**Background**

Kitchen fitters and small cabinet shops hang doors on concealed hinges. Each hinge needs a 35 mm cup hole and two 3 mm screw holes, 48 mm apart and 6 mm further from the door's edge. Bored singly, the holes wander. These users need a portable hinge boring machine: a motor-driven bench machine whose head is pulled down by hand. We expect to sell 1,000 a year.

**Goals**

- Bore all three holes in one stroke, with the pattern true to 0.2 mm.
- Take doors 16 to 40 mm thick, with the cup's depth settable up to 13 mm.
- Set the cup's centre from 20.5 to 70 mm from the door's edge.
- Set the hinge 80 to 180 mm from either end of the door, with both ends' settings kept ready.
- Need no more than 120 N at the handle. Cutting thrust is about 150 N in particleboard and up to 250 N in hardwood.
- Let the head rise unaided from any depth and stay up.
- Hold the door down from at least 3 mm before the bits touch until they have left it.

**Constraints**

- Bits are stock: 70 mm long, with 10 x 20 mm shanks that have a flat, right- or left-handed. They run at 2,500 to 3,500 rpm and take up to 1 kW together.
- Supply is 220 V, 50 Hz, single phase. Metal that can be touched must be earthed.
- Bench space is 450 mm deep, 600 mm wide and 620 mm high, including the handle's swing but not the cord.
- Mass is at most 30 kg, for two people to carry.
- The machine must survive a full 250 N pull on the handle, a 100 N knock from a door on whatever locates or holds it, and 400 N on the table.
- It works indoors in wood dust.

**Design reasoning**

## What the stroke must cover

A 40 mm door needs room to slide in, and a 16 mm door needs a 13 mm cup. The table's top is 55 mm above the bench. I put the raised hold-down 57 mm above the table, so the thickest door has 17 mm to spare. The cutter's edge starts 62.5 mm above the table and must end 3 mm above it, which takes 59.5 mm. The stroke is 60 mm.

The worst load from the hand is the 250 N pull with the depth stop already touching. The handle's leverage then turns it into more than 1 kN inside the frame.

## Keeping the cup square in thick and thin doors

A head on a swinging arm is the simplest guide. The bench depth allows an arm of about 300 mm. If it is square in a 16 mm door, it tilts 24/300 rad, or 4.6 degrees, in a 40 mm door, and the cup's floor slopes by 2.8 mm. That rules it out.

The head therefore slides on two hardened 16 mm rods, 84 mm apart, in long ball bearing blocks (SC16LUU, 85 mm). The rods stand inside a column folded from 3 mm steel. A 5 mm cap joins their tops to the column, and an M6 screw in each rod end ties cap to base.

The base is a 3 mm folded pan. A cast iron base with 6 mm walls would nearly double the deck's mass and need a pattern. Two 5 x 25 mm ribs run under the column's walls. A full pull straight down, with the arms level, bends the base by about 80 N m just ahead of the column; over two ribs of 521 mm³ each that is 77 MPa, without counting the deck.

## Three spindles 24.7 mm apart

The hinge pattern puts each drill √(24² + 6²) = 24.74 mm from the cup's axis. Gears of module 1.5 with 17 and 16 teeth give 24.75 mm, and a pattern of 48 x 6.05 mm. Module 1 gives 24.5 or 25 mm, which puts the 6 mm offset at 4.9 or 7 mm.

The same spacing limits the bearings. A 6900 is 22 mm across and leaves 2.7 mm of metal between bores; the next size for a 10 mm shaft, 26 mm across, would overlap its neighbour.

A two-pole 1.1 kW motor turns the cup spindle directly at 2,880 rpm, and the drills turn at 2,880 x 17/16 = 3,060 rpm. A four-pole motor at about 1,440 rpm would be too slow. The drills turn against the cutter, so they are left-handed. A size 14 jaw coupling, rated 7.5 N m, carries the motor's 3.6 N m.

The motor is ordered with a 43 mm neck and a short 14 mm shaft. The head cover clamps on the neck, so the head can be turned until the drills lie parallel to the fence.

## From hand to head

A rack with a 20 mm pinion radius would lower the hand force, but 60 mm of stroke turns it 172 degrees and the user must change grip. I use two 355 mm arms pivoted on the column, with a 120 mm link from each arm to the carriage. The whole stroke takes 43 degrees. Over the last 13 mm the grip moves 46 mm, a ratio of 3.5.

The arms are 5 x 30 mm steel. At the link's hole, 125 N x 253 mm over 702 mm³ gives 45 MPa. Each pivot turns on a steel bush that its M8 screw clamps tight, so the joint stays free.

Two return springs round the rods give 185 N at the top and 325 N at the bottom, against an estimated 151 N of moving weight.

## Setting and stopping the depth

An M8 screw travels in a lug on the carriage and strikes the cap. With the stop set for a 20 mm stroke the lever ratio is 4.7, so a full pull puts 250 x 4.7 - 80 N of net spring force, about 1,090 N, on the screw. The lug is 3 mm thick and 28 mm wide; alone it would see 1,090 x 12.5 / 42 = 324 MPa and yield, so two gussets support it. Two nuts locked on the screw stop the bits 0.5 mm above the table.

## Holding and locating the door

A sprung plunger hangs from a bracket on the head. Its pad leads the drill tips by 3.5 mm, then slides back while they cut.

The fence is a 500 mm extrusion with T-slots. It slides in slots cut in two ears of the base's deck, and its face lies 20 to 77 mm from the cup's axis. At the near end it clears the cutter by 2.5 mm. Two stops clamp in its top slot, one for each end of the door, and the idle one's flap swings up out of the way.

## Making it at a thousand a year

- **Steel sheet and plate:** S235, laser cut, folded, welded and powder coated. This needs one thickness per piece, a bend radius equal to it, and holes clear of bends.
- **Head cover and gear case:** 6061 aluminium, with the cover turned then milled and the case milled. Bearing bores share a set-up, and two dowels align the halves.
- **Spindles and gears:** 42CrMo4 with ground bearing seats; 16MnCr5, hobbed and hardened.
- **Fence and stop sliders:** extruded 6063. The press asks for even walls, so two hollows run through the fence. Neither is anodised, so that the stops clamp on bare metal.
- **Small round parts:** turned from free-cutting steel, brass or aluminium bar.
- **Pad:** moulded polypropylene, with draft.
- **Table:** 15 mm PVC board, routed.
- **Guide rods:** sawn from hardened, ground shaft, then faced and tapped at both ends.
- **Springs:** coiled, with closed ends.

Motor, coupling, bearings, blocks, rod supports, bits, knobs and fasteners are bought.

## Putting it together

1. Weld and coat the base with its ribs and column, and the carriage. Screw the rod supports to the base.
2. Build the slide on its own: blocks on the carriage, rods through them, buffers, cap, then thrust rings, springs and seats. Lower it into the supports and tighten.
3. Fit the table, then the wired motor.
4. Close the gear head on its dowels, engage the coupling and clamp the collar.
5. Fit bits, hold-down, links, arms and depth screw, then fence and stops. Test the earth and bore a trial piece.

## Check against the brief

- **Pattern within 0.2 mm:** 48 x 6.05 mm by design; to be tested on a bored piece.
- **Doors 16 to 40 mm, cup to 13 mm:** met, with 0.5 mm of stroke left at 16 mm. The drills go 2 mm deeper than the cup, so a 13 mm cup leaves 1 mm under them in the thinnest door.
- **Edge distance:** met, 20 to 77 mm.
- **Distance from the door's end:** met; the stops reach 204 mm on one side and 251 mm on the other.
- **Hand force:** not shown in particleboard. (150 + 325 - 151 + 56 for the pad) / 3.43 = 111 N at the bottom of the stroke, where the ratio is lowest, leaves only 9 N for friction, which has to be measured. Missed in hardwood, at about 140 N. The link's hole must move from 102 to 75 mm from the pivot, with a 100 mm link, tapped because a nut behind it would strike the carriage. That gives (250 + 325 - 151 + 56) / 4.56 = 105 N and leaves 15 N for friction, or 37 N in particleboard, but puts up to a third more load on the frame in a full pull. The lever's stop at the top of that longer swing has to be worked out first.
- **Return:** met on force, 185 N against 151 N at the weakest point; friction to be tested. Missed as an unaided rise from full depth, where the head must be led back by hand to spare its ball bushings. An oil damper, free on the way down, must slow the rise; its size and place have to be worked out, and its friction and the arms' greater weight on the head at the new leverage checked against the 185 - 151 = 34 N to spare.
- **Hold-down:** met on the way in, with a 3.5 mm lead. Its 35 N preload against a sticking bit is to be tested.
- **Speed and power:** met, 2,880 and 3,060 rpm, 1.1 kW, from a single-phase 220 V, 50 Hz supply. The spindles' sockets take the stock 10 x 20 mm shanks.
- **Space:** met, 409 mm deep with the handle's swing, 517 mm wide with the stops at the fence's ends, 556 mm high.
- **Mass:** estimated 24.6 kg; to be weighed.
- **250 N pull:** met against the depth stop, where the cap sees about 120 MPa, or up to 160 MPa with a third more load. Missed if a blunt cutter takes the pull: the cup spindle's upper bearing reaches its 320 N at about 160 N on the grip in a 16 mm door, and at about 100 N in a 40 mm door, where the leverage is greater. Blunt cutters must be changed. The cup spindle needs a thrust bearing sized for a full pull at the new leverage, in a longer head that has to be worked out. The ball blocks' rating must be checked against the tilt from that pull.
- **100 N knock:** the bracket sees about 75 MPa and a stop's flap about 30 MPa, so both are strong enough. A stop's grip on the fence, and the fence's on the base, are to be tested.
- **400 N on the table:** met, 36 MPa in the ribs, or 73 MPa if one of them takes it all.
- **Earthing:** a lead joins carriage and column, and the stops clamp on the fence's bare metal; continuity is to be tested. Missed for the coated arms and links and for the fence, which have no leads of their own. Flexible leads, screwed to bare metal, must earth them; their fixings, and a run that follows the lever's swing and the fence's 57 mm without chafing, have to be worked out.
- **Dust:** the spindle bearings are sealed; life to be tested.

I accept none of these three weak spots. Nothing damps the return: a handle let go at full depth brings (255 - 151) N x 0.06 m, about 6 J, to the rubber buffers and briefly overloads the ball bushings, so it must be led back by hand. The head's angle is held by its clamp alone, whose grip has to be worked out against a sideways knock on the pad, 100 N x 57 mm = 5.7 N m. There is no bit guard or emergency stop, which the safety assessment must settle before sale. A sprung guard must surround the bits, its room beside the fence to be worked out, and a no-volt switch with a stop button must replace the rocker switch, its room in the terminal box to be worked out too.

The model that follows has no damper, thrust bearing, bit guard or no-volt switch yet, no earth leads to arms, links and fence, and not the lighter pull in hardwood. All must be in it before release.

design.py (build123d, millimetres) builds the pieces and their assembly, and ends with product, the parts list, where each made piece names the folder of its shop programs. Its other words: bodies: what moves as one, the first standing still; joins: how the copies of a body hold; joints: a tree, each at 0 in the pose drawn; after: joints that move first; holds_by: the pair that keeps a setting, or hand, or load; stops: copies that meet at the end of a range; loops: pins that close a linkage; couples: gears, screws, belts and cables; followers: pushed along until they touch; springs: their two ends; cables: drawn only; order: each copy with the way it comes from, and how far; show: about six seconds of the product at work; comes_out: pulls right out; bends: pressed aside as the other moves; carries: the load of its use; yearly: how many are made in a year; spec: the ratings, loads, sizes and flows of such a product. Part 1 of 3:

FILE: design.py
"""Portable hinge boring machine. X runs back to the column, Y along the fence; the cup spindle is the Z axis."""
from math import acos, atan2, cos, degrees, hypot, pi, radians, sin, sqrt, tan

from build123d import *


# Sheet and plate
SHEET, BEND_R, PLATE = 3, 3, 5
BEND = BEND_R + SHEET
CLEAR = {4: 4.5, 5: 5.5, 6: 6.6, 8: 9}

# Base and table
BASE_FRONT, BASE_REAR, BASE_W, BASE_H = -200, 178, 350, 40
EAR_FRONT, EAR_REAR, EAR_SPAN, EAR_R = 6, 110, 464, 10
ARCH_H, END_ARCH, SIDE_ARCH, SIDE_ARCH_X = 12, 180, 96, -70
CORNER_GAP = 0.3
RIB_L, RIB_H, BEND_CLIP = BASE_REAR - BASE_FRONT - 2 * SHEET - 1, 25, 4  # ribs under the column's walls
TABLE_D, TABLE_T, TABLE_EDGE = 300, 15, 0.8
TABLE_Z = BASE_H + TABLE_T
TABLE_SCREWS = [(x, y) for x in (-170, 70) for y in (-145, 145)]
PILOT_D, PILOT_DEPTH = 3.2, 11.5

# Column and guides
COLUMN_FRONT, COLUMN_REAR, COLUMN_W, COLUMN_TOP = 109, 167, 162, 312
NOTCH_X, NOTCH_Z = 116, 174
CAP_Z = COLUMN_TOP - PLATE
WALL_TOP = CAP_Z - PLATE  # the rear wall ends under the cap's bend
CAP_LIP, CAP_SCREWS = 32, [(-55, 284), (55, 284)]  # the cap carries the rods, and is bolted on by a lip behind the column
CLIP_AT, CLIP_REACH, CLIP_T = (-15, 284), 10, 1  # cord clip on the lip
COLUMN_EARTH, CARRIAGE_EARTH = (30, 255), (30, 440)  # ends of the lead that earths the frame
ROD_D, ROD_X, ROD_Y, ROD_TAP = 16, 129, 42, 16
ROD_L = CAP_Z - BASE_H  # screwed to cap and base, the rods hold the cap down when the carriage strikes the buffers
RODS = [(ROD_X, -ROD_Y), (ROD_X, ROD_Y)]
SUPPORT_H, SUPPORT_T, SUPPORT_PITCH = 16, 8, 40  # SHF16 flanged shaft support
SUPPORT_SCREWS = [(x + s * SUPPORT_PITCH / 2, y) for x, y in RODS for s in (-1, 1)]
SEAT_D, SEAT_BORE, SEAT_H, SEAT_SCREW = 27, 16.1, 35, 27
SPIGOT_D, SPIGOT_H = 21.8, 4  # centres a spring's end
SEAT_Z = BASE_H + SUPPORT_H
BLOCK_BORE, BLOCK_RECESS = 28, 3  # the LM16 bushings and their wipers lie back in the block's bore
BUFFER_D, BUFFER_T = 36, 3
THRUST_D, THRUST_T, THRUST_BORE, THRUST_NOSE_D, THRUST_NOSE = 36, 1.5, 17, 27.8, 1.5  # takes the spring's push to the block's metal
BLOCK_L, BLOCK_W, BLOCK_AXIS, BLOCK_HOLES = 85, 50, 19, (36, 60)
BLOCK_TOP = CAP_Z - BUFFER_T
BLOCK_Z = BLOCK_TOP - BLOCK_L / 2
BLOCK_SCREWS = [(y + a * BLOCK_HOLES[0] / 2, BLOCK_Z + b * BLOCK_HOLES[1] / 2) for _, y in RODS for a in (-1, 1) for b in (-1, 1)]
SPRING_Z = SEAT_Z + SEAT_H
SPRING_TOP = BLOCK_TOP - BLOCK_L - THRUST_T
RETURN_SPRING = dict(wire=2.4, outer=27, active_coils=19.5, free_length=206, fitted_length=SPRING_TOP - SPRING_Z)
STROKE = 60

# Carriage and depth stop
CARRIAGE_W, CARRIAGE_BOTTOM, CARRIAGE_TOP = 150, 215, 470
WEB_BACK = ROD_X - BLOCK_AXIS
LIP_Y, LIP_BOTTOM, CHEEK_R = 52, 340, 15
WINDOW_W, WINDOW_H, WINDOW_Z = 24, 54, 269
GROMMET_HOLE, GROMMET_AT = 13, (-30, 440)
LUG_W, DEPTH_X, DEPTH_ROD, DEPTH_RANGE = 28, 121, 180, 40
LUG_TOP = CARRIAGE_TOP + BEND
GUSSET_W, GUSSET_H, GUSSET_Y = 18, 50, 8
KNOB_Z = 530

# Lever
PIVOT_X, PIVOT_Z, LEVER_ANGLE = 142, 296, 41
ARM_L, ARM_W, CRANK = 355, 30, 102
LINK_L, LINK_W, LINK_X = 120, 26, 97
BUSH_HOLE, BUSH_BORE, BUSH_PLAY, BUSH_FLANGE, BUSH_L = 12, 8.2, 0.1, 1, 6.6  # 0.6 of end play on a coated plate
PIVOT_BUSH = dict(d=BUSH_HOLE - BUSH_PLAY, bore=BUSH_BORE, flange_d=16, length=BUSH_L)
BUSH_MOUTH = 0.4  # clears the fillet under the screw's head
LINK_Y = CARRIAGE_W / 2 + BUSH_FLANGE
ARM_Y = LINK_Y + PLATE + BUSH_FLANGE
GRIP_D, GRIP_BORE, BAR_D, STUD_L = 29, 15, 16, 15


def on_arm(reach, angle=LEVER_ANGLE):
    return PIVOT_X - reach * cos(radians(angle)), PIVOT_Z + reach * sin(radians(angle))


(KNEE_X, KNEE_Z), (GRIP_X, GRIP_Z) = on_arm(CRANK), on_arm(ARM_L)
LINK_Z = KNEE_Z - sqrt(LINK_L**2 - (LINK_X - KNEE_X) ** 2)
REACH_X, REACH_Z = PIVOT_X - LINK_X, PIVOT_Z - LINK_Z + STROKE
REACH = hypot(REACH_X, REACH_Z)
LEVER_SWING = LEVER_ANGLE + degrees(atan2(REACH_Z, REACH_X) - acos((CRANK**2 + REACH**2 - LINK_L**2) / (2 * CRANK * REACH)))

# Motor, built to order: IEC 80 feet (80 high, holes of 10 at 125 x 100), but a 43 mm clamping neck and a short 14 mm shaft
FOOT_X, FOOT_T, FOOT_HOLES, FOOT_Z = 80, 6, (125, 100), 406
FOOT_BOLTS = [(a * FOOT_HOLES[0] / 2, FOOT_Z + b * FOOT_HOLES[1] / 2) for a in (-1, 1) for b in (-1, 1)]
MOTOR_Z, MOTOR_L, MOTOR_R, FIN_R, FIN_PITCH = 344, 128, 57, 70, 9
TIE_R, TIE_ANGLES = 64, (62, 118, 242, 298)
COWL_Z, COWL_H, COWL_R, COWL_TOP_R, VENT, VENT_PITCH = MOTOR_Z + MOTOR_L, 67, 70, 56, 6.5, 10.3
NOSE_D, NOSE_L, NOSE_RECESS, SHAFT_D, SHAFT_KEY, SHAFT_KEY_TO = 43, 25, 3.5, 14, 5, 9  # key to DIN 6885
BOX_X, BOX_D, LID_D, BOX_W, BOX_H, BOX_Z, BOX_WALL = -64, 31, 25, 86, 96, 392, 2.5
BOX_TOP = BOX_Z + BOX_H / 2
LID_SCREWS = [(a * (BOX_W / 2 - 6), b * (BOX_H / 2 - 6)) for a in (-1, 1) for b in (-1, 1)]
SWITCH_AT, GLAND_AT = (-80, 16, BOX_TOP), (-80, -20, BOX_TOP)
EARTH_AT, STRIP_AT, CAPACITOR_AT, LEADS_AT = (-14, 417), (-14, 400), (0, 387), (1, 414)
TERMINALS, STRIP_H, STRIP_FLOOR = (-11, 11, 21), 9, 3  # live, neutral and auxiliary; the strip's screw is sunk, 7 of creepage from them
BREAKER_AT, BREAKER_W, BREAKER_H = (-83.5, BOX_W / 2, 387.5), 11, 19  # flat in the far wall, 29 under the switch for its push-on connectors

# Gear head, for the 48 x 6 hinge pattern
MODULE, CUP_TEETH, DRILL_TEETH, BACKLASH, GEAR_W, GEAR_BORE = 1.5, 17, 16, 0.1, 15, 10.01
DRILL_Y = 24
DRILL_X = -sqrt((MODULE * (CUP_TEETH + DRILL_TEETH) / 2) ** 2 - DRILL_Y**2)
SPINDLES = [(0, 0), (DRILL_X, -DRILL_Y), (DRILL_X, DRILL_Y)]
HEAD_D, HEAD_FLAT, SPLIT_Z, FLANGE_T = 92, -34, 249, 12
NECK_D, NECK_FILLET, COLLAR_D, COLLAR_Z, COVER_H = 58, 2, 68, 33, 69
NOSE_BORE, NOSE_FLOOR, WELL_D, WELL_FLOOR = 43.02, 21, 32, 10.5
SLIT_W, SLIT_SAW_D, SLIT_SAW_Y, SLIT_SAW_Z = 1.5, 50, -44, 40
CLAMP_Y, CLAMP_Z, CLAMP_SEAT, CLAMP_CBORE, CLAMP_TAP = -26, 48, -9, 9.5, 14.5
HEAD_SCREW_R, HEAD_CBORE, HEAD_CBORE_DEPTH, HEAD_TAP = 39.5, 9.5, 5.5, 13
FRONT_SCREWS, REAR_SCREWS = ([(HEAD_SCREW_R * cos(radians(a)), s * HEAD_SCREW_R * sin(radians(a))) for s in (-1, 1)] for a in (131, 30))
DOWELS, DOWEL_D, DOWEL_L, DOWEL_DEPTH, DOWEL_PRESS, DOWEL_SLIP = [(-25, 0), (25, 0)], 4, 20, 11.5, 3.98, 4.02  # they lead the cover on before it meets the bearings
CASE_H, CASE_STEP_X, CASE_STEP_H, GEAR_ROOM, LIP_D, RELIEF_D, RELIEF_H = 50, 20, 26, 15.5, 19, 17, 9.5
VALVE_Y, NIPPLE_DROP = -21, 12  # the relief valve is in the front flat; the nipple is on the far side, clear for the gun
BEARING_D, BEARING_BORE, BEARING_W, RING_D = 22, 10, 6, 13.5  # 6900
HOUSING_D, HOUSING_LEAD = 22.01, 0.5  # H7: the outer rings slide into case and cover by hand
SPACER_L, SPACER_BORE = 10, 10.1
POCKET_H = 2 * SPACER_L + GEAR_W
END_FLOAT = 0.3  # under the lower bearings, so that the case's screws cannot clamp them
CHUCK_Z, CHUCK_D, SOCKET_D, SOCKET_L, CHUCK_SCREWS = 165.5, 18, 10, 20, (6, 14.5)  # socket for 10 x 20 boring-bit shanks with a flat
SHOULDER = SPLIT_Z - POCKET_H - BEARING_W - CHUCK_Z
JOURNAL_D, STEM_D = 10.004, 9.98  # k5 under the bearings; f7 elsewhere, so that they slide up to their seats
JOURNALS = (SHOULDER, SPLIT_Z - CHUCK_Z)
GROOVE_D, GROOVE_W, STACK_PLAY = 9.6, 1.1, 0.2  # for a DIN 471 circlip
GROOVE_Z = JOURNALS[1] + BEARING_W + STACK_PLAY
KEY, KEY_L, KEY_DEPTH, KEYWAY_TO = 3, 12, 1.8, 6.4  # DIN 6885
GEAR_Z = SPLIT_Z - SPACER_L - GEAR_W
COUPLING_D, COUPLING_L, COUPLING_Z, HUB_L, HUB_SCREW, SPIDER_D, JAW_ANGLE = 30, 35, 260.5, 11, 5.5, 16, 50  # stock jaw coupling, size 14
NOSE_Z, SHAFT_Z = SPLIT_Z + COVER_H - NOSE_L, COUPLING_Z + COUPLING_L - HUB_L
ACCESS_D, ACCESS_Z = CLEAR[4], COUPLING_Z + HUB_SCREW - SPLIT_Z  # at the back of the neck, for the lower hub's set screw
SPINDLE_L, CUP_SPINDLE_L = GROOVE_Z + 2.5, COUPLING_Z + HUB_L - CHUCK_Z  # each hub is set flush with the end of its shaft
GEAR_KEY, HUB_KEY = GEAR_Z + GEAR_W / 2 - CHUCK_Z, CUP_SPINDLE_L - KEY_L / 2 - 1.5
BIT_L, CUP_D, DRILL_D, SHANK_FLAT = 70, 35, 3, 4

# Hold-down
PLUNGER_X, BRACKET_R, HORN_ANGLE, SPARE_HOLE_ANGLE = -57, 24, 102, 116
BRACKET_Z = SPLIT_Z + FLANGE_T
BARREL_D, BARREL_L, BARREL_BORE, BARREL_TOP, BARREL_THREAD, BARREL_THREAD_L = 36, 85, 26.4, 10, 28, 12
BARREL_SEAT = 2  # centres the spring
GUIDE_FLANGE, GUIDE_L, GUIDE_BORE = 3, 23, 20  # long enough that a push on the pad's rim does not jam the ram
GUIDE_AF, GUIDE_ROOT, GUIDE_RELIEF, GUIDE_THREAD = 32, 26, 2.5, 10
RAM_D, PISTON_D, PISTON_T, RAM_BORE, RAM_BORE_L, RAM_TAP = 19.9, 26.2, 4, 15.5, 52, 12
PAD_D, PAD_Z, PAD_H, PAD_RIM, PAD_FLAT, PAD_WALL, PAD_BOSS = 70, 112, 16, 8, 24, 2.5, 11
BARREL_Z = BRACKET_Z - BARREL_L
RAM_Z = PAD_Z + PAD_H
RAM_L = BARREL_Z + GUIDE_L + PISTON_T - RAM_Z
PAD_TRAVEL = BARREL_Z - GUIDE_FLANGE - RAM_Z
PAD_SPRING_Z = RAM_Z + RAM_L - RAM_BORE_L
PAD_SPRING = dict(wire=1.6, outer=15, active_coils=24, free_length=130, fitted_length=BRACKET_Z - BARREL_TOP - PAD_SPRING_Z)

# Fence and stops; the T-slots take M8 heads to ISO 4017 and DIN 787
FENCE_L, FENCE_W, FENCE_H, FENCE_BOLT_Y, FENCE_SLOT = 500, 30, 20, 218, 8.4
FENCE_X, FENCE_TRAVEL = 35, 57
T_OPEN, T_LIP, T_W, T_H = 8.5, 2.5, 13.5, 6.3
SCALE_W, SCALE_T, SCALE_Z, TICK_W, TICK_DEPTH, TICK_TOP = 11, 0.8, 12.5, 0.2, 0.3, 5
TICKS = [(x, 7 if x % 10 == 0 else 5 if x % 5 == 0 else 3) for x in range(-245, 246)]
FENCE_TOP = TABLE_Z + FENCE_H
FENCE_SPACER_AF = 17  # a tall nut that locks its bolt in the T-slot, so the scale stays centred on the cup
SLIDER_L, SLIDER_W, SLIDER_H, SLIDER_BOLT, SLIDER_TAP, FLAP_PIVOT = 40, 24, 21, 27, 14.5, 11
SLIDER_SQUARE = 8.3  # keys the T-bolt's neck
STOP_Y = (-161, 175)
FLAP_HUB, FLAP_NOSE, FLAP_DROP, FLAP_SWING = 10, 30, 29, 190
FLAP_HOLE, WAVE_T, WAVE_GAP = 10, 0.5, 0.7  # a wave washer presses the flap on its bush's flange
FLAP_BUSH_L = BUSH_FLANGE + PLATE + WAVE_GAP
FLAP_BUSH = dict(d=FLAP_HOLE - BUSH_PLAY, bore=6.2, flange_d=18, length=FLAP_BUSH_L)

LOW, HIGH = (Align.CENTER, Align.CENTER, Align.MIN), (Align.CENTER, Align.CENTER, Align.MAX)
CUT = Mode.SUBTRACT
X, Y, Z = Vector(1, 0, 0), Vector(0, 1, 0), Vector(0, 0, 1)


def facing(point, z_dir, x_dir=None):
    return Plane(point, x_dir=x_dir, z_dir=z_dir).location


def turned(*points):
    """A body of revolution about Z through (radius, z) corners."""
    with BuildPart() as p:
        with BuildSketch(Plane.XZ):
            Polygon(*points, align=None)
        revolve()
    return p.part


def drilled(d, depth):
    """The room of a blind hole below z = 0, with the drill's point."""
    return turned((0, 0), (d / 2, 0), (d / 2, -depth), (0, -depth - 0.18 * d))


def tapped(d, core, depth, drill_depth):
    """The room of a blind thread below z = 0."""
    return turned((0, 0), (d / 2, 0), (d / 2, -depth), (core / 2, -depth), (core / 2, -drill_depth), (0, -drill_depth - 0.18 * core))


def sleeve(outer, bore, length, edge=0):
    with BuildPart() as p:
        Cylinder(outer / 2, length, align=LOW)
        if edge:
            chamfer(p.edges().filter_by(GeomType.CIRCLE), edge)
        Hole(bore / 2)
    return p.part


def fold(width, radius=BEND_R, thickness=SHEET):
    """A quarter bend along X: it leaves the plane y = 0 above z = 0 and turns down toward +Y."""
    outer = radius + thickness
    with BuildPart() as p:
        with BuildSketch(Plane.YZ):
            with Locations((0, -radius)):
                Circle(outer)
                Circle(radius, mode=CUT)
                Rectangle(outer, outer, align=Align.MIN, mode=Mode.INTERSECT)
        extrude(amount=width / 2, both=True)
    return p.part


# ---- Frame

def skirts():
    """Each skirt of the base: middle of its bend's root, turn about Z, width, reach of its leg into each corner, arch width and place."""
    front, rear, side, lap = BASE_FRONT + BEND, BASE_REAR - BEND, BASE_W / 2 - BEND, BEND_R - CORNER_GAP
    rows = [((front, 0), 90, 2 * side, (lap, lap), END_ARCH, 0), ((rear, 0), -90, 2 * side, (lap, lap), END_ARCH, 0)]
    for s in (1, -1):
        fore, aft = (front + EAR_FRONT - SHEET) / 2, (rear + EAR_REAR + SHEET) / 2
        rows += [((fore, s * side), 90 - 90 * s, 2 * (fore - front), (lap, 0)[::s], SIDE_ARCH, s * (SIDE_ARCH_X - fore)),
                 ((aft, s * side), 90 - 90 * s, 2 * (rear - aft), (0, lap)[::s], 0, 0)]
    return rows


def skirt_outline(width, laps, arch, arch_at):
    """A skirt's leg, from its bend (y = 0) to the floor."""
    leg = BASE_H - BEND
    with BuildSketch() as s:
        with Locations(((laps[1] - laps[0]) / 2, leg / 2)):
            Rectangle(width + sum(laps), leg)
        if arch:
            with Locations((arch_at, leg)):
                RectangleRounded(arch, 2 * ARCH_H, 6, mode=CUT)
    return s.sketch


def deck_outline():
    with BuildSketch() as s:
        with Locations(((BASE_FRONT + BASE_REAR) / 2, 0)):
            Rectangle(BASE_REAR - BASE_FRONT - 2 * BEND, BASE_W - 2 * BEND)
        with Locations(((EAR_FRONT + EAR_REAR) / 2, 0)):
            RectangleRounded(EAR_REAR - EAR_FRONT, EAR_SPAN, EAR_R)
        with Locations(*[(x, side * (BASE_W / 2 - BEND)) for x in (EAR_FRONT - SHEET / 2, EAR_REAR + SHEET / 2) for side in (-1, 1)]):
            SlotCenterToCenter(SHEET, SHEET, rotation=90, mode=CUT)
        with Locations(*[(FENCE_X + FENCE_TRAVEL / 2, side * FENCE_BOLT_Y) for side in (-1, 1)]):
            SlotOverall(FENCE_TRAVEL + 8, FENCE_SLOT, mode=CUT)
        with Locations(*SUPPORT_SCREWS, *TABLE_SCREWS):
            Circle(CLEAR[5] / 2, mode=CUT)
        with Locations(*RODS):
            Circle(CLEAR[6] / 2, mode=CUT)
    return s.sketch


def make_base():
    with BuildPart() as p:
        with BuildSketch(Plane.XY.offset(BASE_H - SHEET)):
            add(deck_outline())
        extrude(amount=SHEET)
        for root, turn, width, *leg in skirts():
            place = Location((*root, BASE_H - SHEET), (0, 0, turn))
            add(place * fold(width))
            with BuildSketch(Plane(place * Location((0, BEND_R, -BEND_R), (-90, 0, 0)))):
                add(skirt_outline(width, *leg))
            extrude(amount=SHEET)
    return p.part


def make_table():
    with BuildPart() as p:
        with Locations((BASE_FRONT + TABLE_D / 2, 0)):
            Box(TABLE_D, BASE_W, TABLE_T, align=LOW)
        chamfer(p.edges().group_by(Axis.Z)[-1], TABLE_EDGE)
        with Locations(*[facing(at, -Z) for at in TABLE_SCREWS]):
            add(drilled(PILOT_D, PILOT_DEPTH), mode=CUT)
    return p.part


def column_side():
    """The flat of one side wall, in X and Z."""
    with BuildSketch() as s:
        root = COLUMN_REAR - BEND
        Polygon((COLUMN_FRONT, BASE_H), (root, BASE_H), (root, CAP_Z), (NOTCH_X, CAP_Z), (NOTCH_X, NOTCH_Z), (COLUMN_FRONT, NOTCH_Z), align=None)
        fillet(s.vertices().filter_by_position(Axis.Y, NOTCH_Z, NOTCH_Z), 3)
        with Locations((PIVOT_X, PIVOT_Z)):
            Circle(CLEAR[8] / 2, mode=CUT)
    return s.sketch


def column_back():
    """The flat of the rear wall, in Y and Z."""
    with BuildSketch() as s:
        with Locations((0, BASE_H)):
            Rectangle(COLUMN_W - 2 * BEND, WALL_TOP - BASE_H, align=(Align.CENTER, Align.MIN))
        with Locations(*CAP_SCREWS):
            Circle(CLEAR[8] / 2, mode=CUT)
    return s.sketch


def make_column():
    height, half = WALL_TOP - BASE_H, COLUMN_W / 2
    with BuildPart() as p:
        with BuildSketch(Plane.XZ.offset(half - SHEET)):
            add(column_side())
        extrude(amount=SHEET)
        add(facing((COLUMN_REAR - SHEET, BEND - half, BASE_H + height / 2), X, Z) * fold(height))
        mirror(about=Plane.XZ)
        with BuildSketch(Plane.YZ.offset(COLUMN_REAR - SHEET)):
            add(column_back())
        extrude(amount=SHEET)
        with Locations(facing((COLUMN_REAR, *COLUMN_EARTH), X)):
            Hole(4 / 2, SHEET)
    return p.part


def cap_outline():
    """The flat of the cap's top, up to its bend."""
    with BuildSketch() as s:
        with Locations((NOTCH_X, 0)):
            Rectangle(COLUMN_REAR - PLATE - NOTCH_X, COLUMN_W, align=(Align.MIN, Align.CENTER))
        fillet(s.vertices().group_by(Axis.X)[0], 2)
        with Locations(*RODS):
            Circle(CLEAR[6] / 2, mode=CUT)
    return s.sketch

def cap_lip():
    """The flat of the cap's lip, in Y and Z."""
    with BuildSketch() as s:
        with Locations((0, WALL_TOP)):
            Rectangle(COLUMN_W, CAP_LIP, align=(Align.CENTER, Align.MAX))
        fillet(s.vertices().group_by(Axis.Y)[0], BEND)
        with Locations(*CAP_SCREWS):
            Circle(CLEAR[8] / 2, mode=CUT)
    return s.sketch


def plate(outline, thickness=PLATE):
    with BuildPart() as p:
        with BuildSketch():
            add(outline)
        extrude(amount=thickness)
    return p.part


def make_column_cap():
    with BuildPart() as p:
        add(Pos(Z=CAP_Z) * plate(cap_outline()))
        add(Location((COLUMN_REAR - PLATE, 0, CAP_Z), (0, 0, -90)) * fold(COLUMN_W, PLATE, PLATE))
        with BuildSketch(Plane.YZ.offset(COLUMN_REAR)):
            add(cap_lip())
        extrude(amount=PLATE)
        with Locations(facing((COLUMN_REAR + PLATE, *CLIP_AT), X)):
            Hole(4 / 2, PLATE)
    return p.part


def rib_outline():
    with BuildSketch() as s:
        Rectangle(RIB_L, RIB_H, align=(Align.CENTER, Align.MAX))
        chamfer(s.vertices().group_by(Axis.Y)[-1], BEND_CLIP)
    return s.sketch


def make_base_rib():
    return plate(rib_outline())

def make_guide_rod():
    with BuildPart() as p:
        Cylinder(ROD_D / 2, ROD_L, align=LOW)
        chamfer(p.edges().filter_by(GeomType.CIRCLE), 1)
        with Locations(facing((0, 0, ROD_L), Z), facing((0, 0, 0), -Z)):
            add(tapped(6, 5, ROD_TAP, ROD_TAP + 4), mode=CUT)
    return p.part


def make_spring_seat():
    with BuildPart() as p:
        add(sleeve(SEAT_D, SEAT_BORE, SEAT_H, 0.5))
        add(sleeve(SPIGOT_D, SEAT_BORE, SEAT_H + SPIGOT_H))
        with BuildSketch(Plane.YZ):
            with Locations((0, SEAT_SCREW)):
                Circle(5 / 2)
        extrude(amount=SEAT_D, mode=CUT)
    return p.part


def make_thrust_ring():
    """The spring's upper seat: its spigot rises from z = 0, and its nose centres it in the block."""
    with BuildPart() as p:
        Cylinder(SPIGOT_D / 2, SPIGOT_H, align=LOW)
        Cylinder(THRUST_D / 2, THRUST_T, align=HIGH)
        Cylinder(THRUST_NOSE_D / 2, THRUST_T + THRUST_NOSE, align=HIGH)
        Hole(THRUST_BORE / 2)
    return p.part


def make_spring(wire, outer, fitted_length, **_):
    return sleeve(outer, outer - 2 * wire, fitted_length)


# ---- Carriage and lever

def web_outline():
    """The flat of the carriage's back, in Y and Z."""
    with BuildSketch() as s:
        with Locations((0, (CARRIAGE_BOTTOM + CARRIAGE_TOP) / 2)):
            Rectangle(CARRIAGE_W - 2 * BEND, CARRIAGE_TOP - CARRIAGE_BOTTOM)
        with Locations((0, WINDOW_Z)):
            RectangleRounded(WINDOW_W, WINDOW_H, 2, mode=CUT)
        with Locations(*BLOCK_SCREWS):
            Circle(CLEAR[5] / 2, mode=CUT)
        with Locations(GROMMET_AT):
            Circle(GROMMET_HOLE / 2, mode=CUT)
    return s.sketch


def cheek_outline():
    """The flat of one cheek, in X and Z."""
    with BuildSketch() as s:
        with Locations((FOOT_X + BEND, CARRIAGE_BOTTOM)):
            Rectangle(WEB_BACK - FOOT_X - 2 * BEND, CARRIAGE_TOP - CARRIAGE_BOTTOM, align=Align.MIN)
        fillet(s.vertices().group_by(Axis.Y)[0].sort_by(Axis.X)[0], CHEEK_R)
    return s.sketch


def lug_outline():
    """The flat of the depth lug, from its bend along +Y."""
    reach = DEPTH_X - WEB_BACK - BEND_R
    with BuildSketch() as s:
        with Locations((0, reach)):
            Circle(LUG_W / 2)
        split(bisect_by=Plane.XZ.offset(-reach), keep=Keep.BOTTOM)
        Rectangle(LUG_W, reach, align=(Align.CENTER, Align.MIN))
    return s.sketch


def make_carriage():
    half, height, lip_h = CARRIAGE_W / 2, CARRIAGE_TOP - CARRIAGE_BOTTOM, CARRIAGE_TOP - LIP_BOTTOM
    with BuildPart() as p:
        with BuildSketch(Plane.XZ.offset(half - SHEET)):
            add(cheek_outline())
            with Locations((LINK_X, LINK_Z)):
                Circle(BUSH_BORE / 2, mode=CUT)
        extrude(amount=SHEET)
        add(facing((WEB_BACK - SHEET, BEND - half, CARRIAGE_TOP - height / 2), X, Z) * fold(height))
        add(facing((FOOT_X + BEND, SHEET - half, CARRIAGE_TOP - lip_h / 2), -Y, Z) * fold(lip_h))
        with BuildSketch(Plane.YZ.offset(FOOT_X)):
            with Locations((BEND - half, LIP_BOTTOM)):
                Rectangle(half - BEND - LIP_Y, lip_h, align=Align.MIN)
            with Locations(*FOOT_BOLTS):
                Circle(CLEAR[8] / 2, mode=CUT)
        extrude(amount=SHEET)
        mirror(about=Plane.XZ)
        with BuildSketch(Plane.YZ.offset(WEB_BACK - SHEET)):
            add(web_outline())
        extrude(amount=SHEET)
        add(facing((WEB_BACK, 0, CARRIAGE_TOP), -X, -Y) * fold(LUG_W))
        with BuildSketch(Plane((WEB_BACK + BEND_R, 0, LUG_TOP - SHEET), x_dir=-Y, z_dir=Z)):
            add(lug_outline())
        extrude(amount=SHEET)
        with Locations((DEPTH_X, 0, LUG_TOP)):
            Hole(CLEAR[8] / 2, SHEET)
        with Locations(facing((WEB_BACK, *CARRIAGE_EARTH), X)):
            Hole(4 / 2, SHEET)
    return p.part


def gusset_outline():
    with BuildSketch() as s:
        Polygon((BEND_CLIP, 0), (0, -BEND_CLIP), (0, -GUSSET_H), (5, -GUSSET_H), (GUSSET_W, -8), (GUSSET_W, 0), align=None)
    return s.sketch


def make_lug_gusset():
    return plate(gusset_outline(), SHEET)


def bar_outline(length, width):
    with BuildSketch() as s:
        with Locations((length / 2, 0)):
            SlotCenterToCenter(length, width)
    return s.sketch


def make_lever_arm():
    with BuildPart() as p:
        add(plate(bar_outline(ARM_L, ARM_W)))
        with Locations((0, 0), (CRANK, 0)):
            Hole(BUSH_HOLE / 2)
        with Locations((ARM_L, 0)):
            Hole(BUSH_BORE / 2)
    return p.part


def make_link():
    with BuildPart() as p:
        add(plate(bar_outline(LINK_L, LINK_W)))
        Hole(BUSH_HOLE / 2)
        with Locations((LINK_L, 0)):
            Hole(8 / 2)
    return p.part


def bush(d, bore, flange_d, length):
    with BuildPart() as p:
        Cylinder(flange_d / 2, BUSH_FLANGE, align=LOW)
        Cylinder(d / 2, length, align=LOW)
        with Locations((0, 0, length)):
            CounterSinkHole(bore / 2, bore / 2 + BUSH_MOUTH, counter_sink_angle=90)
    return p.part


def make_pivot_bush():
    return bush(**PIVOT_BUSH)


def make_grip_bar():
    with BuildPart() as p:
        Cylinder(8 / 2, 2 * (ARM_Y + STUD_L))
        chamfer(p.edges().filter_by(GeomType.CIRCLE), 0.8)
        Cylinder(BAR_D / 2, 2 * ARM_Y)
    return p.part


def make_grip_sleeve():
    return sleeve(GRIP_D, GRIP_BORE, 2 * ARM_Y)


# ---- Gear head

def head_outline(rear=HEAD_D / 2):
    with BuildSketch() as s:
        Circle(HEAD_D / 2)
        with Locations(((HEAD_FLAT + rear) / 2, 0)):
            Rectangle(rear - HEAD_FLAT, 2 * HEAD_D, mode=Mode.INTERSECT)
    return s.sketch


def make_head_cover():
    with BuildPart() as p:
        with BuildSketch(Plane.XZ):
            Polygon((RELIEF_D / 2, 0), (HEAD_D / 2, 0), (HEAD_D / 2, FLANGE_T), (NECK_D / 2, FLANGE_T), (NECK_D / 2, COLLAR_Z), (COLLAR_D / 2, COLLAR_Z), (COLLAR_D / 2, COVER_H),
                    (NOSE_BORE / 2, COVER_H), (NOSE_BORE / 2, NOSE_FLOOR), (WELL_D / 2, NOSE_FLOOR), (WELL_D / 2, WELL_FLOOR), (RELIEF_D / 2, WELL_FLOOR), align=None)
            fillet(vertices().filter_by_position(Axis.X, NECK_D / 2, NECK_D / 2), NECK_FILLET)
        revolve()
        with Locations((HEAD_FLAT, 0)):
            Box(HEAD_D, HEAD_D, FLANGE_T, align=(Align.MAX, Align.CENTER, Align.MIN), mode=CUT)
        with Locations(*SPINDLES):
            Cylinder(HOUSING_D / 2, BEARING_W, align=LOW, mode=CUT)
            Cone(HOUSING_D / 2 + HOUSING_LEAD, HOUSING_D / 2, HOUSING_LEAD, align=LOW, mode=CUT)
            Cylinder(RELIEF_D / 2, RELIEF_H, align=LOW, mode=CUT)
        with Locations(*[facing(at, -Z) for at in DOWELS]):
            add(drilled(DOWEL_SLIP, DOWEL_DEPTH), mode=CUT)
        with Locations(*FRONT_SCREWS, *REAR_SCREWS):
            Cylinder(CLEAR[5] / 2, FLANGE_T, align=LOW, mode=CUT)
        with Locations(*[(*at, FLANGE_T) for at in REAR_SCREWS]):
            Cylinder(HEAD_CBORE / 2, HEAD_CBORE_DEPTH, align=HIGH, mode=CUT)
        with BuildSketch(Plane.YZ):
            with Locations((SLIT_SAW_Y, SLIT_SAW_Z + COVER_H / 2)):
                SlotCenterToCenter(COVER_H, SLIT_SAW_D, rotation=90)
        extrude(amount=SLIT_W / 2, both=True, mode=CUT)
        with Locations(facing((0, CLAMP_Y, CLAMP_Z), -X)):
            add(tapped(5, 4.2, CLAMP_TAP, CLAMP_TAP + 2.5), mode=CUT)
            Cylinder(CLEAR[5] / 2, COLLAR_D, align=LOW, mode=CUT)
        with BuildSketch(Plane.YZ.offset(CLAMP_SEAT)):  # the counterbore runs out sideways and leaves no feather edge
            with Locations((CLAMP_Y - CLAMP_CBORE / 2, CLAMP_Z)):
                SlotCenterToCenter(CLAMP_CBORE, CLAMP_CBORE)
        extrude(amount=-COLLAR_D, mode=CUT)
        with Locations(facing((0, 0, ACCESS_Z), X)):
            Cylinder(ACCESS_D / 2, NECK_D, align=LOW, mode=CUT)
    return p.part


def gear_room():
    with BuildSketch() as s:
        with Locations(*SPINDLES):
            Circle(GEAR_ROOM)
    return s.sketch


def make_gear_case():
    with BuildPart() as p:
        extrude(head_outline(), CASE_STEP_H - CASE_H)
        extrude(head_outline(CASE_STEP_X), -CASE_H)
        extrude(gear_room(), -POCKET_H, mode=CUT)
        with Locations(*SPINDLES):
            Hole(HOUSING_D / 2, POCKET_H + BEARING_W + END_FLOAT)
            Hole(LIP_D / 2)
        with Locations(*FRONT_SCREWS, *REAR_SCREWS):
            add(tapped(5, 4.2, HEAD_TAP, HEAD_TAP + 3), mode=CUT)
        with Locations(*DOWELS):
            add(drilled(DOWEL_PRESS, DOWEL_DEPTH), mode=CUT)
        with Locations(facing((HEAD_FLAT, VALVE_Y, -NIPPLE_DROP), -X)):
            add(tapped(6, 5, 8, 16), mode=CUT)
        with Locations(facing((0, HEAD_D / 2, -NIPPLE_DROP), Y)):
            Hole(6 / 2, 11)
    return p.part


def spindle(length, keys):
    with BuildPart() as p:
        Cylinder(STEM_D / 2, length, align=LOW)
        Cylinder(CHUCK_D / 2, SHOULDER - 1, align=LOW)
        chamfer(p.edges().filter_by(GeomType.CIRCLE).group_by(Axis.Z)[0] + p.edges().group_by(Axis.Z)[-1], 0.5)
        Cylinder(RING_D / 2, SHOULDER, align=LOW)
        with Locations(*[(0, 0, z) for z in JOURNALS]):
            Cylinder(JOURNAL_D / 2, BEARING_W, align=LOW)
        Cylinder(SOCKET_D / 2, SOCKET_L, align=LOW, mode=CUT)
        with Locations((0, 0, GROOVE_Z)):
            add(sleeve(CHUCK_D, GROOVE_D, GROOVE_W), mode=CUT)
        with BuildSketch(Plane.YZ):
            with Locations(*[(0, z) for z in CHUCK_SCREWS]):
                Circle(5 / 2)
        extrude(amount=CHUCK_D, mode=CUT)
        with BuildSketch(Plane.YZ.offset(BEARING_BORE / 2 - KEY_DEPTH)):
            with Locations(*[(0, z) for z in keys]):
                SlotOverall(KEY_L, KEY, rotation=90)
        extrude(amount=KEY, mode=CUT)
    return p.part


def make_drill_spindle():
    return spindle(SPINDLE_L, [GEAR_KEY])


def make_cup_spindle():
    return spindle(CUP_SPINDLE_L, [GEAR_KEY, HUB_KEY])


def make_gear(teeth):
    pitch = MODULE * teeth / 2
    base, tip, root = pitch * cos(radians(20)), pitch + MODULE, pitch - 1.25 * MODULE
    involute = lambda r: tan(acos(base / r)) - acos(base / r)
    half = lambda r: (pi * MODULE / 2 - BACKLASH) / (2 * pitch) + involute(pitch) - involute(max(r, base))
    flank = [(r * cos(half(r)), r * sin(half(r))) for r in (root - 0.2, *[base + (tip - base) * k / 4 for k in range(5)])]
    with BuildSketch() as tooth:
        with BuildLine():
            Polyline((flank[0][0], 0), *flank[:2])
            Spline(*flank[1:])
            Line(flank[-1], (flank[-1][0], 0))
            mirror(about=Plane.XZ)
        make_face()
    with BuildPart() as p:
        with BuildSketch():
            Circle(root)
            with PolarLocations(0, teeth):
                add(tooth.sketch)
            Circle(GEAR_BORE / 2, mode=CUT)
            Rectangle(KEYWAY_TO, KEY, align=(Align.MIN, Align.CENTER), mode=CUT)
        extrude(amount=GEAR_W)
    return p.part


def make_cup_gear():
    return make_gear(CUP_TEETH)


def make_drill_gear():
    return make_gear(DRILL_TEETH)


def mesh_turn(x, y):
    """The turn of a drill spindle, near 180, at which its teeth lie in the cup gear's gaps."""
    line, step = degrees(atan2(y, x)), 360 / DRILL_TEETH
    return 180 + (line + step / 2 + line * CUP_TEETH / DRILL_TEETH + step / 2) % step - step / 2


def make_gear_spacer():
    return sleeve(RING_D, SPACER_BORE, SPACER_L)


# ---- Hold-down

def bracket_outline():
    inner, outer = NECK_D / 2 + NECK_FILLET + 0.5, HEAD_D / 2
    with BuildSketch() as s:
        SlotArc(CenterArc((0, 0), (inner + outer) / 2, HORN_ANGLE, 360 - 2 * HORN_ANGLE, mode=Mode.PRIVATE), outer - inner)
        with Locations((PLUNGER_X, 0)):
            Circle(BRACKET_R)
        fillet(s.vertices().filter_by_position(Axis.X, PLUNGER_X, HEAD_FLAT), 25)
        with Locations(*FRONT_SCREWS):
            Circle(CLEAR[5] / 2, mode=CUT)
        with PolarLocations((inner + outer) / 2, 2, SPARE_HOLE_ANGLE, 360 - 2 * SPARE_HOLE_ANGLE, endpoint=True):
            Circle(5 / 2, mode=CUT)
        with Locations((PLUNGER_X, 0)):
            Circle(CLEAR[6] / 2, mode=CUT)
    return s.sketch


def make_bracket():
    return plate(bracket_outline())


def make_barrel():
    with BuildPart() as p:
        add(sleeve(BARREL_D, 6, BARREL_L, 0.5))
        Cylinder(RAM_BORE / 2, BARREL_L - BARREL_TOP, align=LOW, mode=CUT)
        Cylinder(BARREL_BORE / 2, BARREL_L - BARREL_TOP - BARREL_SEAT, align=LOW, mode=CUT)
        Cylinder(BARREL_THREAD / 2, BARREL_THREAD_L, align=LOW, mode=CUT)
    return p.part


def make_barrel_guide():
    with BuildPart() as p:
        with BuildSketch():
            RegularPolygon(GUIDE_AF / 2, 6, major_radius=False)
            Circle(BARREL_D / 2, mode=Mode.INTERSECT)
        extrude(amount=-GUIDE_FLANGE)
        root, crest = GUIDE_ROOT / 2, BARREL_THREAD / 2
        add(turned((0, 0), (root, 0), (root, GUIDE_RELIEF), (crest, GUIDE_RELIEF), (crest, GUIDE_THREAD - 1), (root, GUIDE_THREAD), (root, GUIDE_L), (0, GUIDE_L)))
        Hole(GUIDE_BORE / 2)
    return p.part


def make_ram():
    with BuildPart() as p:
        Cylinder(RAM_D / 2, RAM_L, align=LOW)
        chamfer(p.edges().group_by(Axis.Z)[0], 0.5)
        with Locations((0, 0, RAM_L)):
            Cylinder(PISTON_D / 2, PISTON_T, align=HIGH)
            Hole(RAM_BORE / 2, RAM_BORE_L)
        with Locations(facing((0, 0, 0), -Z)):
            add(tapped(6, 5, RAM_TAP, RAM_TAP + 4), mode=CUT)
    return p.part


def pad_dome(inset=0):
    """The pad's outside, or the room under it."""
    r, top = PAD_D / 2 - inset, PAD_H - inset
    with BuildPart() as p:
        with BuildSketch(Plane.XZ):
            with BuildLine():
                Polyline((PAD_FLAT / 2, top), (0, top), (0, 0), (r, 0), (r - 0.3, PAD_RIM - 0.7 * inset))
                TangentArc((PAD_FLAT / 2, top), (r - 0.3, PAD_RIM - 0.7 * inset), tangent=(1, -0.05))
            make_face()
            fillet(vertices().sort_by(Axis.X)[-2], 3.5 - inset)
        revolve()
    return p.part


def make_pad():
    with BuildPart() as room:  # hollow, with a ring that takes the ram's push straight to the door
        add(pad_dome(PAD_WALL))
        add(turned((PAD_BOSS, 0), (PAD_BOSS + 1.4, 0), (PAD_BOSS + 1.65, PAD_H), (PAD_BOSS - 0.25, PAD_H)), mode=CUT)
        fillet([e for e in room.edges(Select.LAST) if e.is_closed and e.center().Z > PAD_RIM], 0.8)
    with BuildPart() as p:
        add(pad_dome())
        add(room.part, mode=CUT)
        Hole(CLEAR[6] / 2)
    return p.part


# ---- Fence and stops

def fence_section():
    with BuildSketch() as s:
        RectangleRounded(FENCE_W, FENCE_H, 0.8)
        with GridLocations(0, FENCE_H - 2 * T_LIP - T_H, 1, 2):
            RectangleRounded(T_W, T_H, 0.5, mode=CUT)
        with GridLocations(0, FENCE_H, 1, 2):
            Rectangle(T_OPEN, 2 * T_LIP + 1, mode=CUT)
        with Locations((-10.5, 0), (10.5, 0)):
            RectangleRounded(3.6, FENCE_H - 2 * T_LIP, 1, mode=CUT)
        with Locations((-FENCE_W / 2, SCALE_Z - FENCE_H / 2)):
            Rectangle(2 * SCALE_T + 0.2, SCALE_W + 0.4, mode=CUT)
    return s.sketch


def make_fence():
    return plate(fence_section(), FENCE_L)


def make_scale():
    with BuildPart() as p:
        Box(FENCE_L, SCALE_W, SCALE_T, align=LOW)
        add([Solid.make_box(TICK_W, length, TICK_DEPTH, Plane((x - TICK_W / 2, TICK_TOP - length, SCALE_T - TICK_DEPTH))) for x, length in TICKS], mode=CUT, clean=False)
    return p.part


def make_fence_spacer():
    with BuildPart() as p:
        with BuildSketch():
            RegularPolygon(FENCE_SPACER_AF / 2, 6, major_radius=False)
        extrude(amount=TABLE_T)
        Hole(8 / 2)
    return p.part


def slider_section():
    with BuildSketch() as s:
        Rectangle(SLIDER_W, SLIDER_H, align=(Align.CENTER, Align.MIN))
        fillet(s.vertices().group_by(Axis.Y)[-1], 4)
        RectangleRounded(T_OPEN - 0.3, 4, 0.5)  # the tongue that runs in the fence's slot
    return s.sketch


def make_stop_slider():
    with BuildPart() as p:
        extrude(slider_section(), -SLIDER_L)
        with Locations((0, FLAP_PIVOT)):
            add(tapped(6, 5, SLIDER_TAP, SLIDER_TAP + 4), mode=CUT)
        with Locations(facing((0, 0, -SLIDER_BOLT), Y, X)):
            Hole(T_OPEN / 2)
            Box(SLIDER_SQUARE, SLIDER_SQUARE, 3 * SLIDER_H, mode=CUT)
    return p.part

def flap_outline():
    heel = -FENCE_W / 2 - 0.5
    with BuildSketch() as s:
        Polygon((0, FLAP_HUB), (-FLAP_NOSE, 0), (-FLAP_NOSE, 5 - FLAP_DROP), (5 - FLAP_NOSE, -FLAP_DROP), (heel, -FLAP_DROP), (heel, -FLAP_PIVOT), (-9, -FLAP_PIVOT), (0, -9), align=None)
        fillet(s.vertices().filter_by_position(Axis.X, -FLAP_NOSE, 5 - FLAP_NOSE), 2)
        Circle(FLAP_HUB)
    return s.sketch


def make_stop_flap():
    with BuildPart() as p:
        add(plate(flap_outline()))
        Hole(FLAP_HOLE / 2)
    return p.part


def make_flap_bush():
    return bush(**FLAP_BUSH)

# ---- The motor and its electrics, bought

def make_motor():
    with BuildPart() as p:
        with BuildSketch():
            with Locations((-10, 0)):
                with GridLocations(FIN_PITCH, 0, 12, 1):
                    Rectangle(2, 2 * FIN_R)
            Circle(FIN_R, mode=Mode.INTERSECT)
            Circle(MOTOR_R)
            with Locations(*[Rot(Z=a) * Pos(TIE_R - 2, 0) for a in TIE_ANGLES]):
                RectangleRounded(16, 11, 2)
            with Locations((BOX_X, 0)):
                Rectangle(20, 46, align=(Align.MIN, Align.CENTER))
            for side in (-1, 1):
                Polygon(*[(x, side * y) for x, y in ((30, 42), (FOOT_X, 42), (FOOT_X, 74), (FOOT_X - FOOT_T, 74), (FOOT_X - FOOT_T, 48), (30, 48))][::-side], align=None)
            Circle(SHAFT_D / 2 + 0.05, mode=CUT)
        extrude(amount=MOTOR_L)
        with Locations(*[facing((FOOT_X, y, z - MOTOR_Z), X) for y, z in FOOT_BOLTS]):
            Hole(10 / 2, FOOT_T)
        with Locations(*[facing((BOX_X, y, z - MOTOR_Z), -X) for y, z in (EARTH_AT, STRIP_AT, CAPACITOR_AT)]):
            Hole(4 / 2, 12)
        with Locations(facing((BOX_X, LEADS_AT[0], LEADS_AT[1] - MOTOR_Z), -X)):
            Hole(5, 8)
    return p.part


def make_motor_shield():
    bottom, nose = SPLIT_Z + COVER_H - MOTOR_Z, NOSE_Z - MOTOR_Z
    with BuildPart() as p:
        add(turned((0, 0), (61, 0), (61, -18), (56, -22), (36, bottom), (NOSE_D / 2, bottom), (NOSE_D / 2, nose),
                   (WELL_D / 2, nose), (WELL_D / 2, nose + NOSE_RECESS), (0, nose + NOSE_RECESS)))
        with BuildSketch():
            with Locations(*[Rot(Z=a) * Pos(TIE_R - 2, 0) for a in TIE_ANGLES]):
                RectangleRounded(15, 12, 3)
        extrude(amount=-10)
        with Locations(*[Rot(Z=a) * Pos(TIE_R + 1, 0, -10) for a in TIE_ANGLES]):
            Cylinder(3.5, 3, align=HIGH)
        Hole(SHAFT_D / 2 + 0.05)
    return p.part


def make_motor_cowl():
    with BuildPart() as p:
        add(turned((COWL_R, 0), (COWL_R, 22), (COWL_R - 1.5, 24), (COWL_R, 27), (COWL_R, 42), (COWL_R - 1, 46), (COWL_TOP_R + 2, COWL_H - 1.5), (COWL_TOP_R, COWL_H), (COWL_TOP_R - 3, COWL_H),
                   (COWL_TOP_R - 5, COWL_H - 1.5), (4.5, COWL_H - 1.5), (4.5, COWL_H - 2.5), (COWL_TOP_R + 1, COWL_H - 2.5), (COWL_R - 2.5, 45), (COWL_R - 2.5, 0)))
        with BuildSketch(Plane.XY.offset(COWL_H).rotated((0, 0, 24))):
            grid = [(i, j) for i in range(-4, 5) for j in range(-4, 5) if max(abs(i), abs(j)) > 1 and hypot(i, j) < 4.5]
            with Locations(*[(i * VENT_PITCH, j * VENT_PITCH) for i, j in grid]):
                Rectangle(VENT, VENT)
        extrude(amount=-3, mode=CUT)
    return p.part


def make_motor_shaft():
    with BuildPart() as p:
        Cylinder(SHAFT_D / 2, COWL_Z + 50 - SHAFT_Z, align=LOW)
        Box(SHAFT_KEY_TO, SHAFT_KEY, HUB_L, align=(Align.MIN, Align.CENTER, Align.MIN))
    return p.part


def make_motor_fan():
    with BuildPart() as p:
        Cylinder(52, 2, align=LOW)
        Cylinder(12, 24, align=LOW)
        with PolarLocations(32, 8):
            Box(42, 2, 22, align=LOW)
        Hole(SHAFT_D / 2)
    return p.part


def make_terminal_box():
    with BuildPart() as p:
        with BuildSketch():
            RectangleRounded(BOX_W, BOX_H, 5)
        extrude(amount=BOX_D)
        with BuildSketch(Plane.XY.offset(BOX_WALL)):
            RectangleRounded(BOX_W - 2 * BOX_WALL, BOX_H - 2 * BOX_WALL, 2.5)
            with Locations(*LID_SCREWS):
                Rectangle(9, 9, mode=CUT)
        extrude(amount=BOX_D, mode=CUT)
        with Locations(*[(*at, BOX_D) for at in LID_SCREWS]):
            Hole(2.7 / 2, 14)
        for (y, z), d in ((EARTH_AT, 14), (LEADS_AT, 10), (STRIP_AT, CLEAR[4]), (CAPACITOR_AT, CLEAR[4])):
            with Locations((-y, z - BOX_Z)):
                Hole(d / 2)
        with Locations(facing((-GLAND_AT[1], BOX_H / 2, BOX_X - GLAND_AT[0]), Y)):
            Hole(16.2 / 2, BOX_WALL)
        with Locations((-SWITCH_AT[1], BOX_H / 2, BOX_X - SWITCH_AT[0])):
            Box(28, 2 * BOX_WALL, 22, mode=CUT)
        with Locations((-BREAKER_AT[1], BREAKER_AT[2] - BOX_Z, BOX_X - BREAKER_AT[0])):
            Box(2 * BOX_WALL, BREAKER_W, BREAKER_H, mode=CUT)
    return p.part


def make_terminal_lid():
    with BuildPart() as p:
        with BuildSketch():
            RectangleRounded(BOX_W, BOX_H, 5)
        extrude(amount=5)
        with BuildSketch(Plane.XY.offset(5)):
            RectangleRounded(BOX_W - 3, BOX_H - 3, 4)
        extrude(amount=LID_D - 5, taper=3)
        fillet(p.edges().group_by(Axis.Z)[-1], 2.5)
        with Locations(*[(1.1 * x, 1.1 * y, 5) for x, y in LID_SCREWS]):
            Box(18, 18, LID_D, align=LOW, mode=CUT)
        with BuildSketch():
            Rectangle(BOX_W - 11, BOX_H - 13)
            with Locations(*LID_SCREWS):
                Rectangle(15, 15, mode=CUT)
        extrude(amount=LID_D - 3.5, mode=CUT)
        with GridLocations(8, BOX_H - 18, 8, 2):
            with Locations((0, 0, LID_D)):
                Box(1.6, 22, 1.5, align=HIGH, mode=CUT)
        with GridLocations(8, BOX_H - 4, 8, 2):
            with Locations((0, 0, 5)):
                Box(1.6, 3.6, LID_D, align=LOW, mode=CUT)
        with Locations((0, 0, LID_D)):
            Box(44, 50, 0.4, align=HIGH, mode=CUT)  # the seat of the rating label
        with Locations(*LID_SCREWS):
            Hole(3.9 / 2)
    return p.part


def make_switch():
    with BuildPart() as p:
        Box(25, 32, 2, align=LOW)
        Box(22, 28, 18, align=HIGH)
        with Locations((0, 0, 2)):
            Box(19.2, 26, 10, align=HIGH, mode=CUT)
        with Locations((0, 0, -18)):
            with GridLocations(11, 12, 2, 2):
                Box(6.3, 0.8, 8, align=HIGH)
    return p.part


def make_rocker():
    with BuildPart() as p:
        with BuildSketch(Plane.YZ):
            Polygon((-11, -4), (11, -4), (12, 3), (0, 4.5), (-11, 8), align=None)
        extrude(amount=9.5, both=True)
    return p.part


def make_breaker():
    with BuildPart() as p:
        Box(BREAKER_W + 3, BREAKER_H + 3, 2, align=LOW)
        Cylinder(3, 8, align=LOW)
        Box(BREAKER_W, BREAKER_H, 30, align=HIGH)
        with Locations((0, -5, -30), (0, 5, -30)):
            Box(6.3, 0.8, 8, align=HIGH)
    return p.part


def make_capacitor():
    with BuildPart() as p:
        with Locations((0, -20.5)):
            Box(58, 30, 44, align=LOW)
        fillet(p.edges().filter_by(Axis.Z), 2)
        Box(10, 12, 3, align=LOW)
        Hole(CLEAR[4] / 2)
        with Locations((-20, -5.5, 34), (20, -5.5, 34)):
            Box(6.3, 8, 0.8, align=(Align.CENTER, Align.MIN, Align.CENTER))
    return p.part


def make_terminal_strip():
    with BuildPart() as p:
        with Locations(((TERMINALS[0] + TERMINALS[-1]) / 2, 0)):
            Box(TERMINALS[-1] - TERMINALS[0] + 10, 12, STRIP_H, align=LOW)
        with Locations(*[(x, 0, STRIP_H) for x in TERMINALS]):
            Cylinder(2.5, 3, align=LOW)
        with Locations((0, 0, STRIP_H)):
            CounterBoreHole(CLEAR[4] / 2, 4.3, STRIP_H - STRIP_FLOOR)
    return p.part


def make_gland():
    with BuildPart() as p:
        Cylinder(8, 8, align=HIGH)
        add(hexagon(19, 3.5))
        add(turned((0, 0), (7.6, 0), (7.6, 5.5), (9.4, 5.5), (9.4, 22), (7.6, 25), (0, 25)))
        add(Pos(Z=5.5) * hexagon(19, 17))
        Hole(CORD_D / 2)
    return p.part


def make_plug():
    with BuildPart() as p:
        Box(30, 36, 22, align=LOW)
        fillet(p.edges(), 5)
        with Locations(facing((-15, 0, 11), -X)):
            Cone(8, 5, 18, align=LOW)
        with Locations((24, -7, 8), (24, 7, 8), (24, 0, 16)):
            Box(18, 1.5, 6)
    return p.part


# ---- Other bought parts

CORD_D = 7
CAP_HEAD = {4: 7, 5: 8.5, 6: 10, 8: 13}


def hexagon(across, height):
    with BuildPart() as p:
        with BuildSketch():
            RegularPolygon(across / 2, 6, major_radius=False)
        extrude(amount=height)
        add(turned((0, 0), (across / 2, 0), (across * 0.6, 0.8), (across * 0.6, height - 0.8), (across / 2, height), (0, height)), mode=Mode.INTERSECT)
    return p.part


def screw(d, length, head, socket=0):
    with BuildPart() as p:
        Cylinder(d / 2, length, align=HIGH)
        add(head)
        if socket:
            with BuildSketch(Plane.XY.offset(head.bounding_box().max.Z)):
                RegularPolygon(socket / 2, 6, major_radius=False)
            extrude(amount=-0.35 * d, mode=CUT)
    return p.part


def cap_screw(d, length):
    return screw(d, length, turned((0, 0), (CAP_HEAD[d] / 2, 0), (CAP_HEAD[d] / 2, 0.9 * d), (0.45 * CAP_HEAD[d], d), (0, d)), 0.8 * d)


def round_screw(d, length, across, height):
    return screw(d, length, turned((0, 0), (across / 2, 0), (across / 2, 0.2 * height), (0.42 * across, 0.6 * height), (0.22 * across, height), (0, height)), 0.55 * d)


def hex_bolt(length):
    return screw(8, length, hexagon(13, 5.3))


def make_t_bolt():
    with BuildPart() as p:
        Box(13, 13, 6, align=LOW)
        Box(8.1, 8.1, 8, align=HIGH)
        Cylinder(8 / 2, 32, align=HIGH)
    return p.part


def set_screw(d, length):
    with BuildPart() as p:
        Cylinder(d / 2, length, align=HIGH)
        chamfer(p.edges().group_by(Axis.Z)[0], 0.6)
        with BuildSketch():
            RegularPolygon(d / 4, 6, major_radius=False)
        extrude(amount=-2, mode=CUT)
    return p.part


def nut(d, across, height, collar=0):
    with BuildPart() as p:
        add(hexagon(across, height))
        if collar:
            Cylinder(0.45 * across, height + collar, align=LOW)
        Hole(d / 2)
    return p.part


def make_weld_nut():
    with BuildPart() as p:
        Box(14, 14, 6.5, align=LOW)
        Hole(8 / 2)
    return p.part


def make_wing_nut():
    with BuildPart() as p:
        Cone(7.5, 6, 7, align=LOW)
        with BuildSketch(Plane.XZ):
            Polygon((5, 1.5), (16.5, 9), (16, 15), (12, 15), (8, 7), (5, 7), align=None)
            fillet(vertices().filter_by_position(Axis.Y, 8, 16), 1.8)
            mirror(about=Plane.YZ)
        extrude(amount=1.25, both=True)
        Hole(8 / 2)
    return p.part
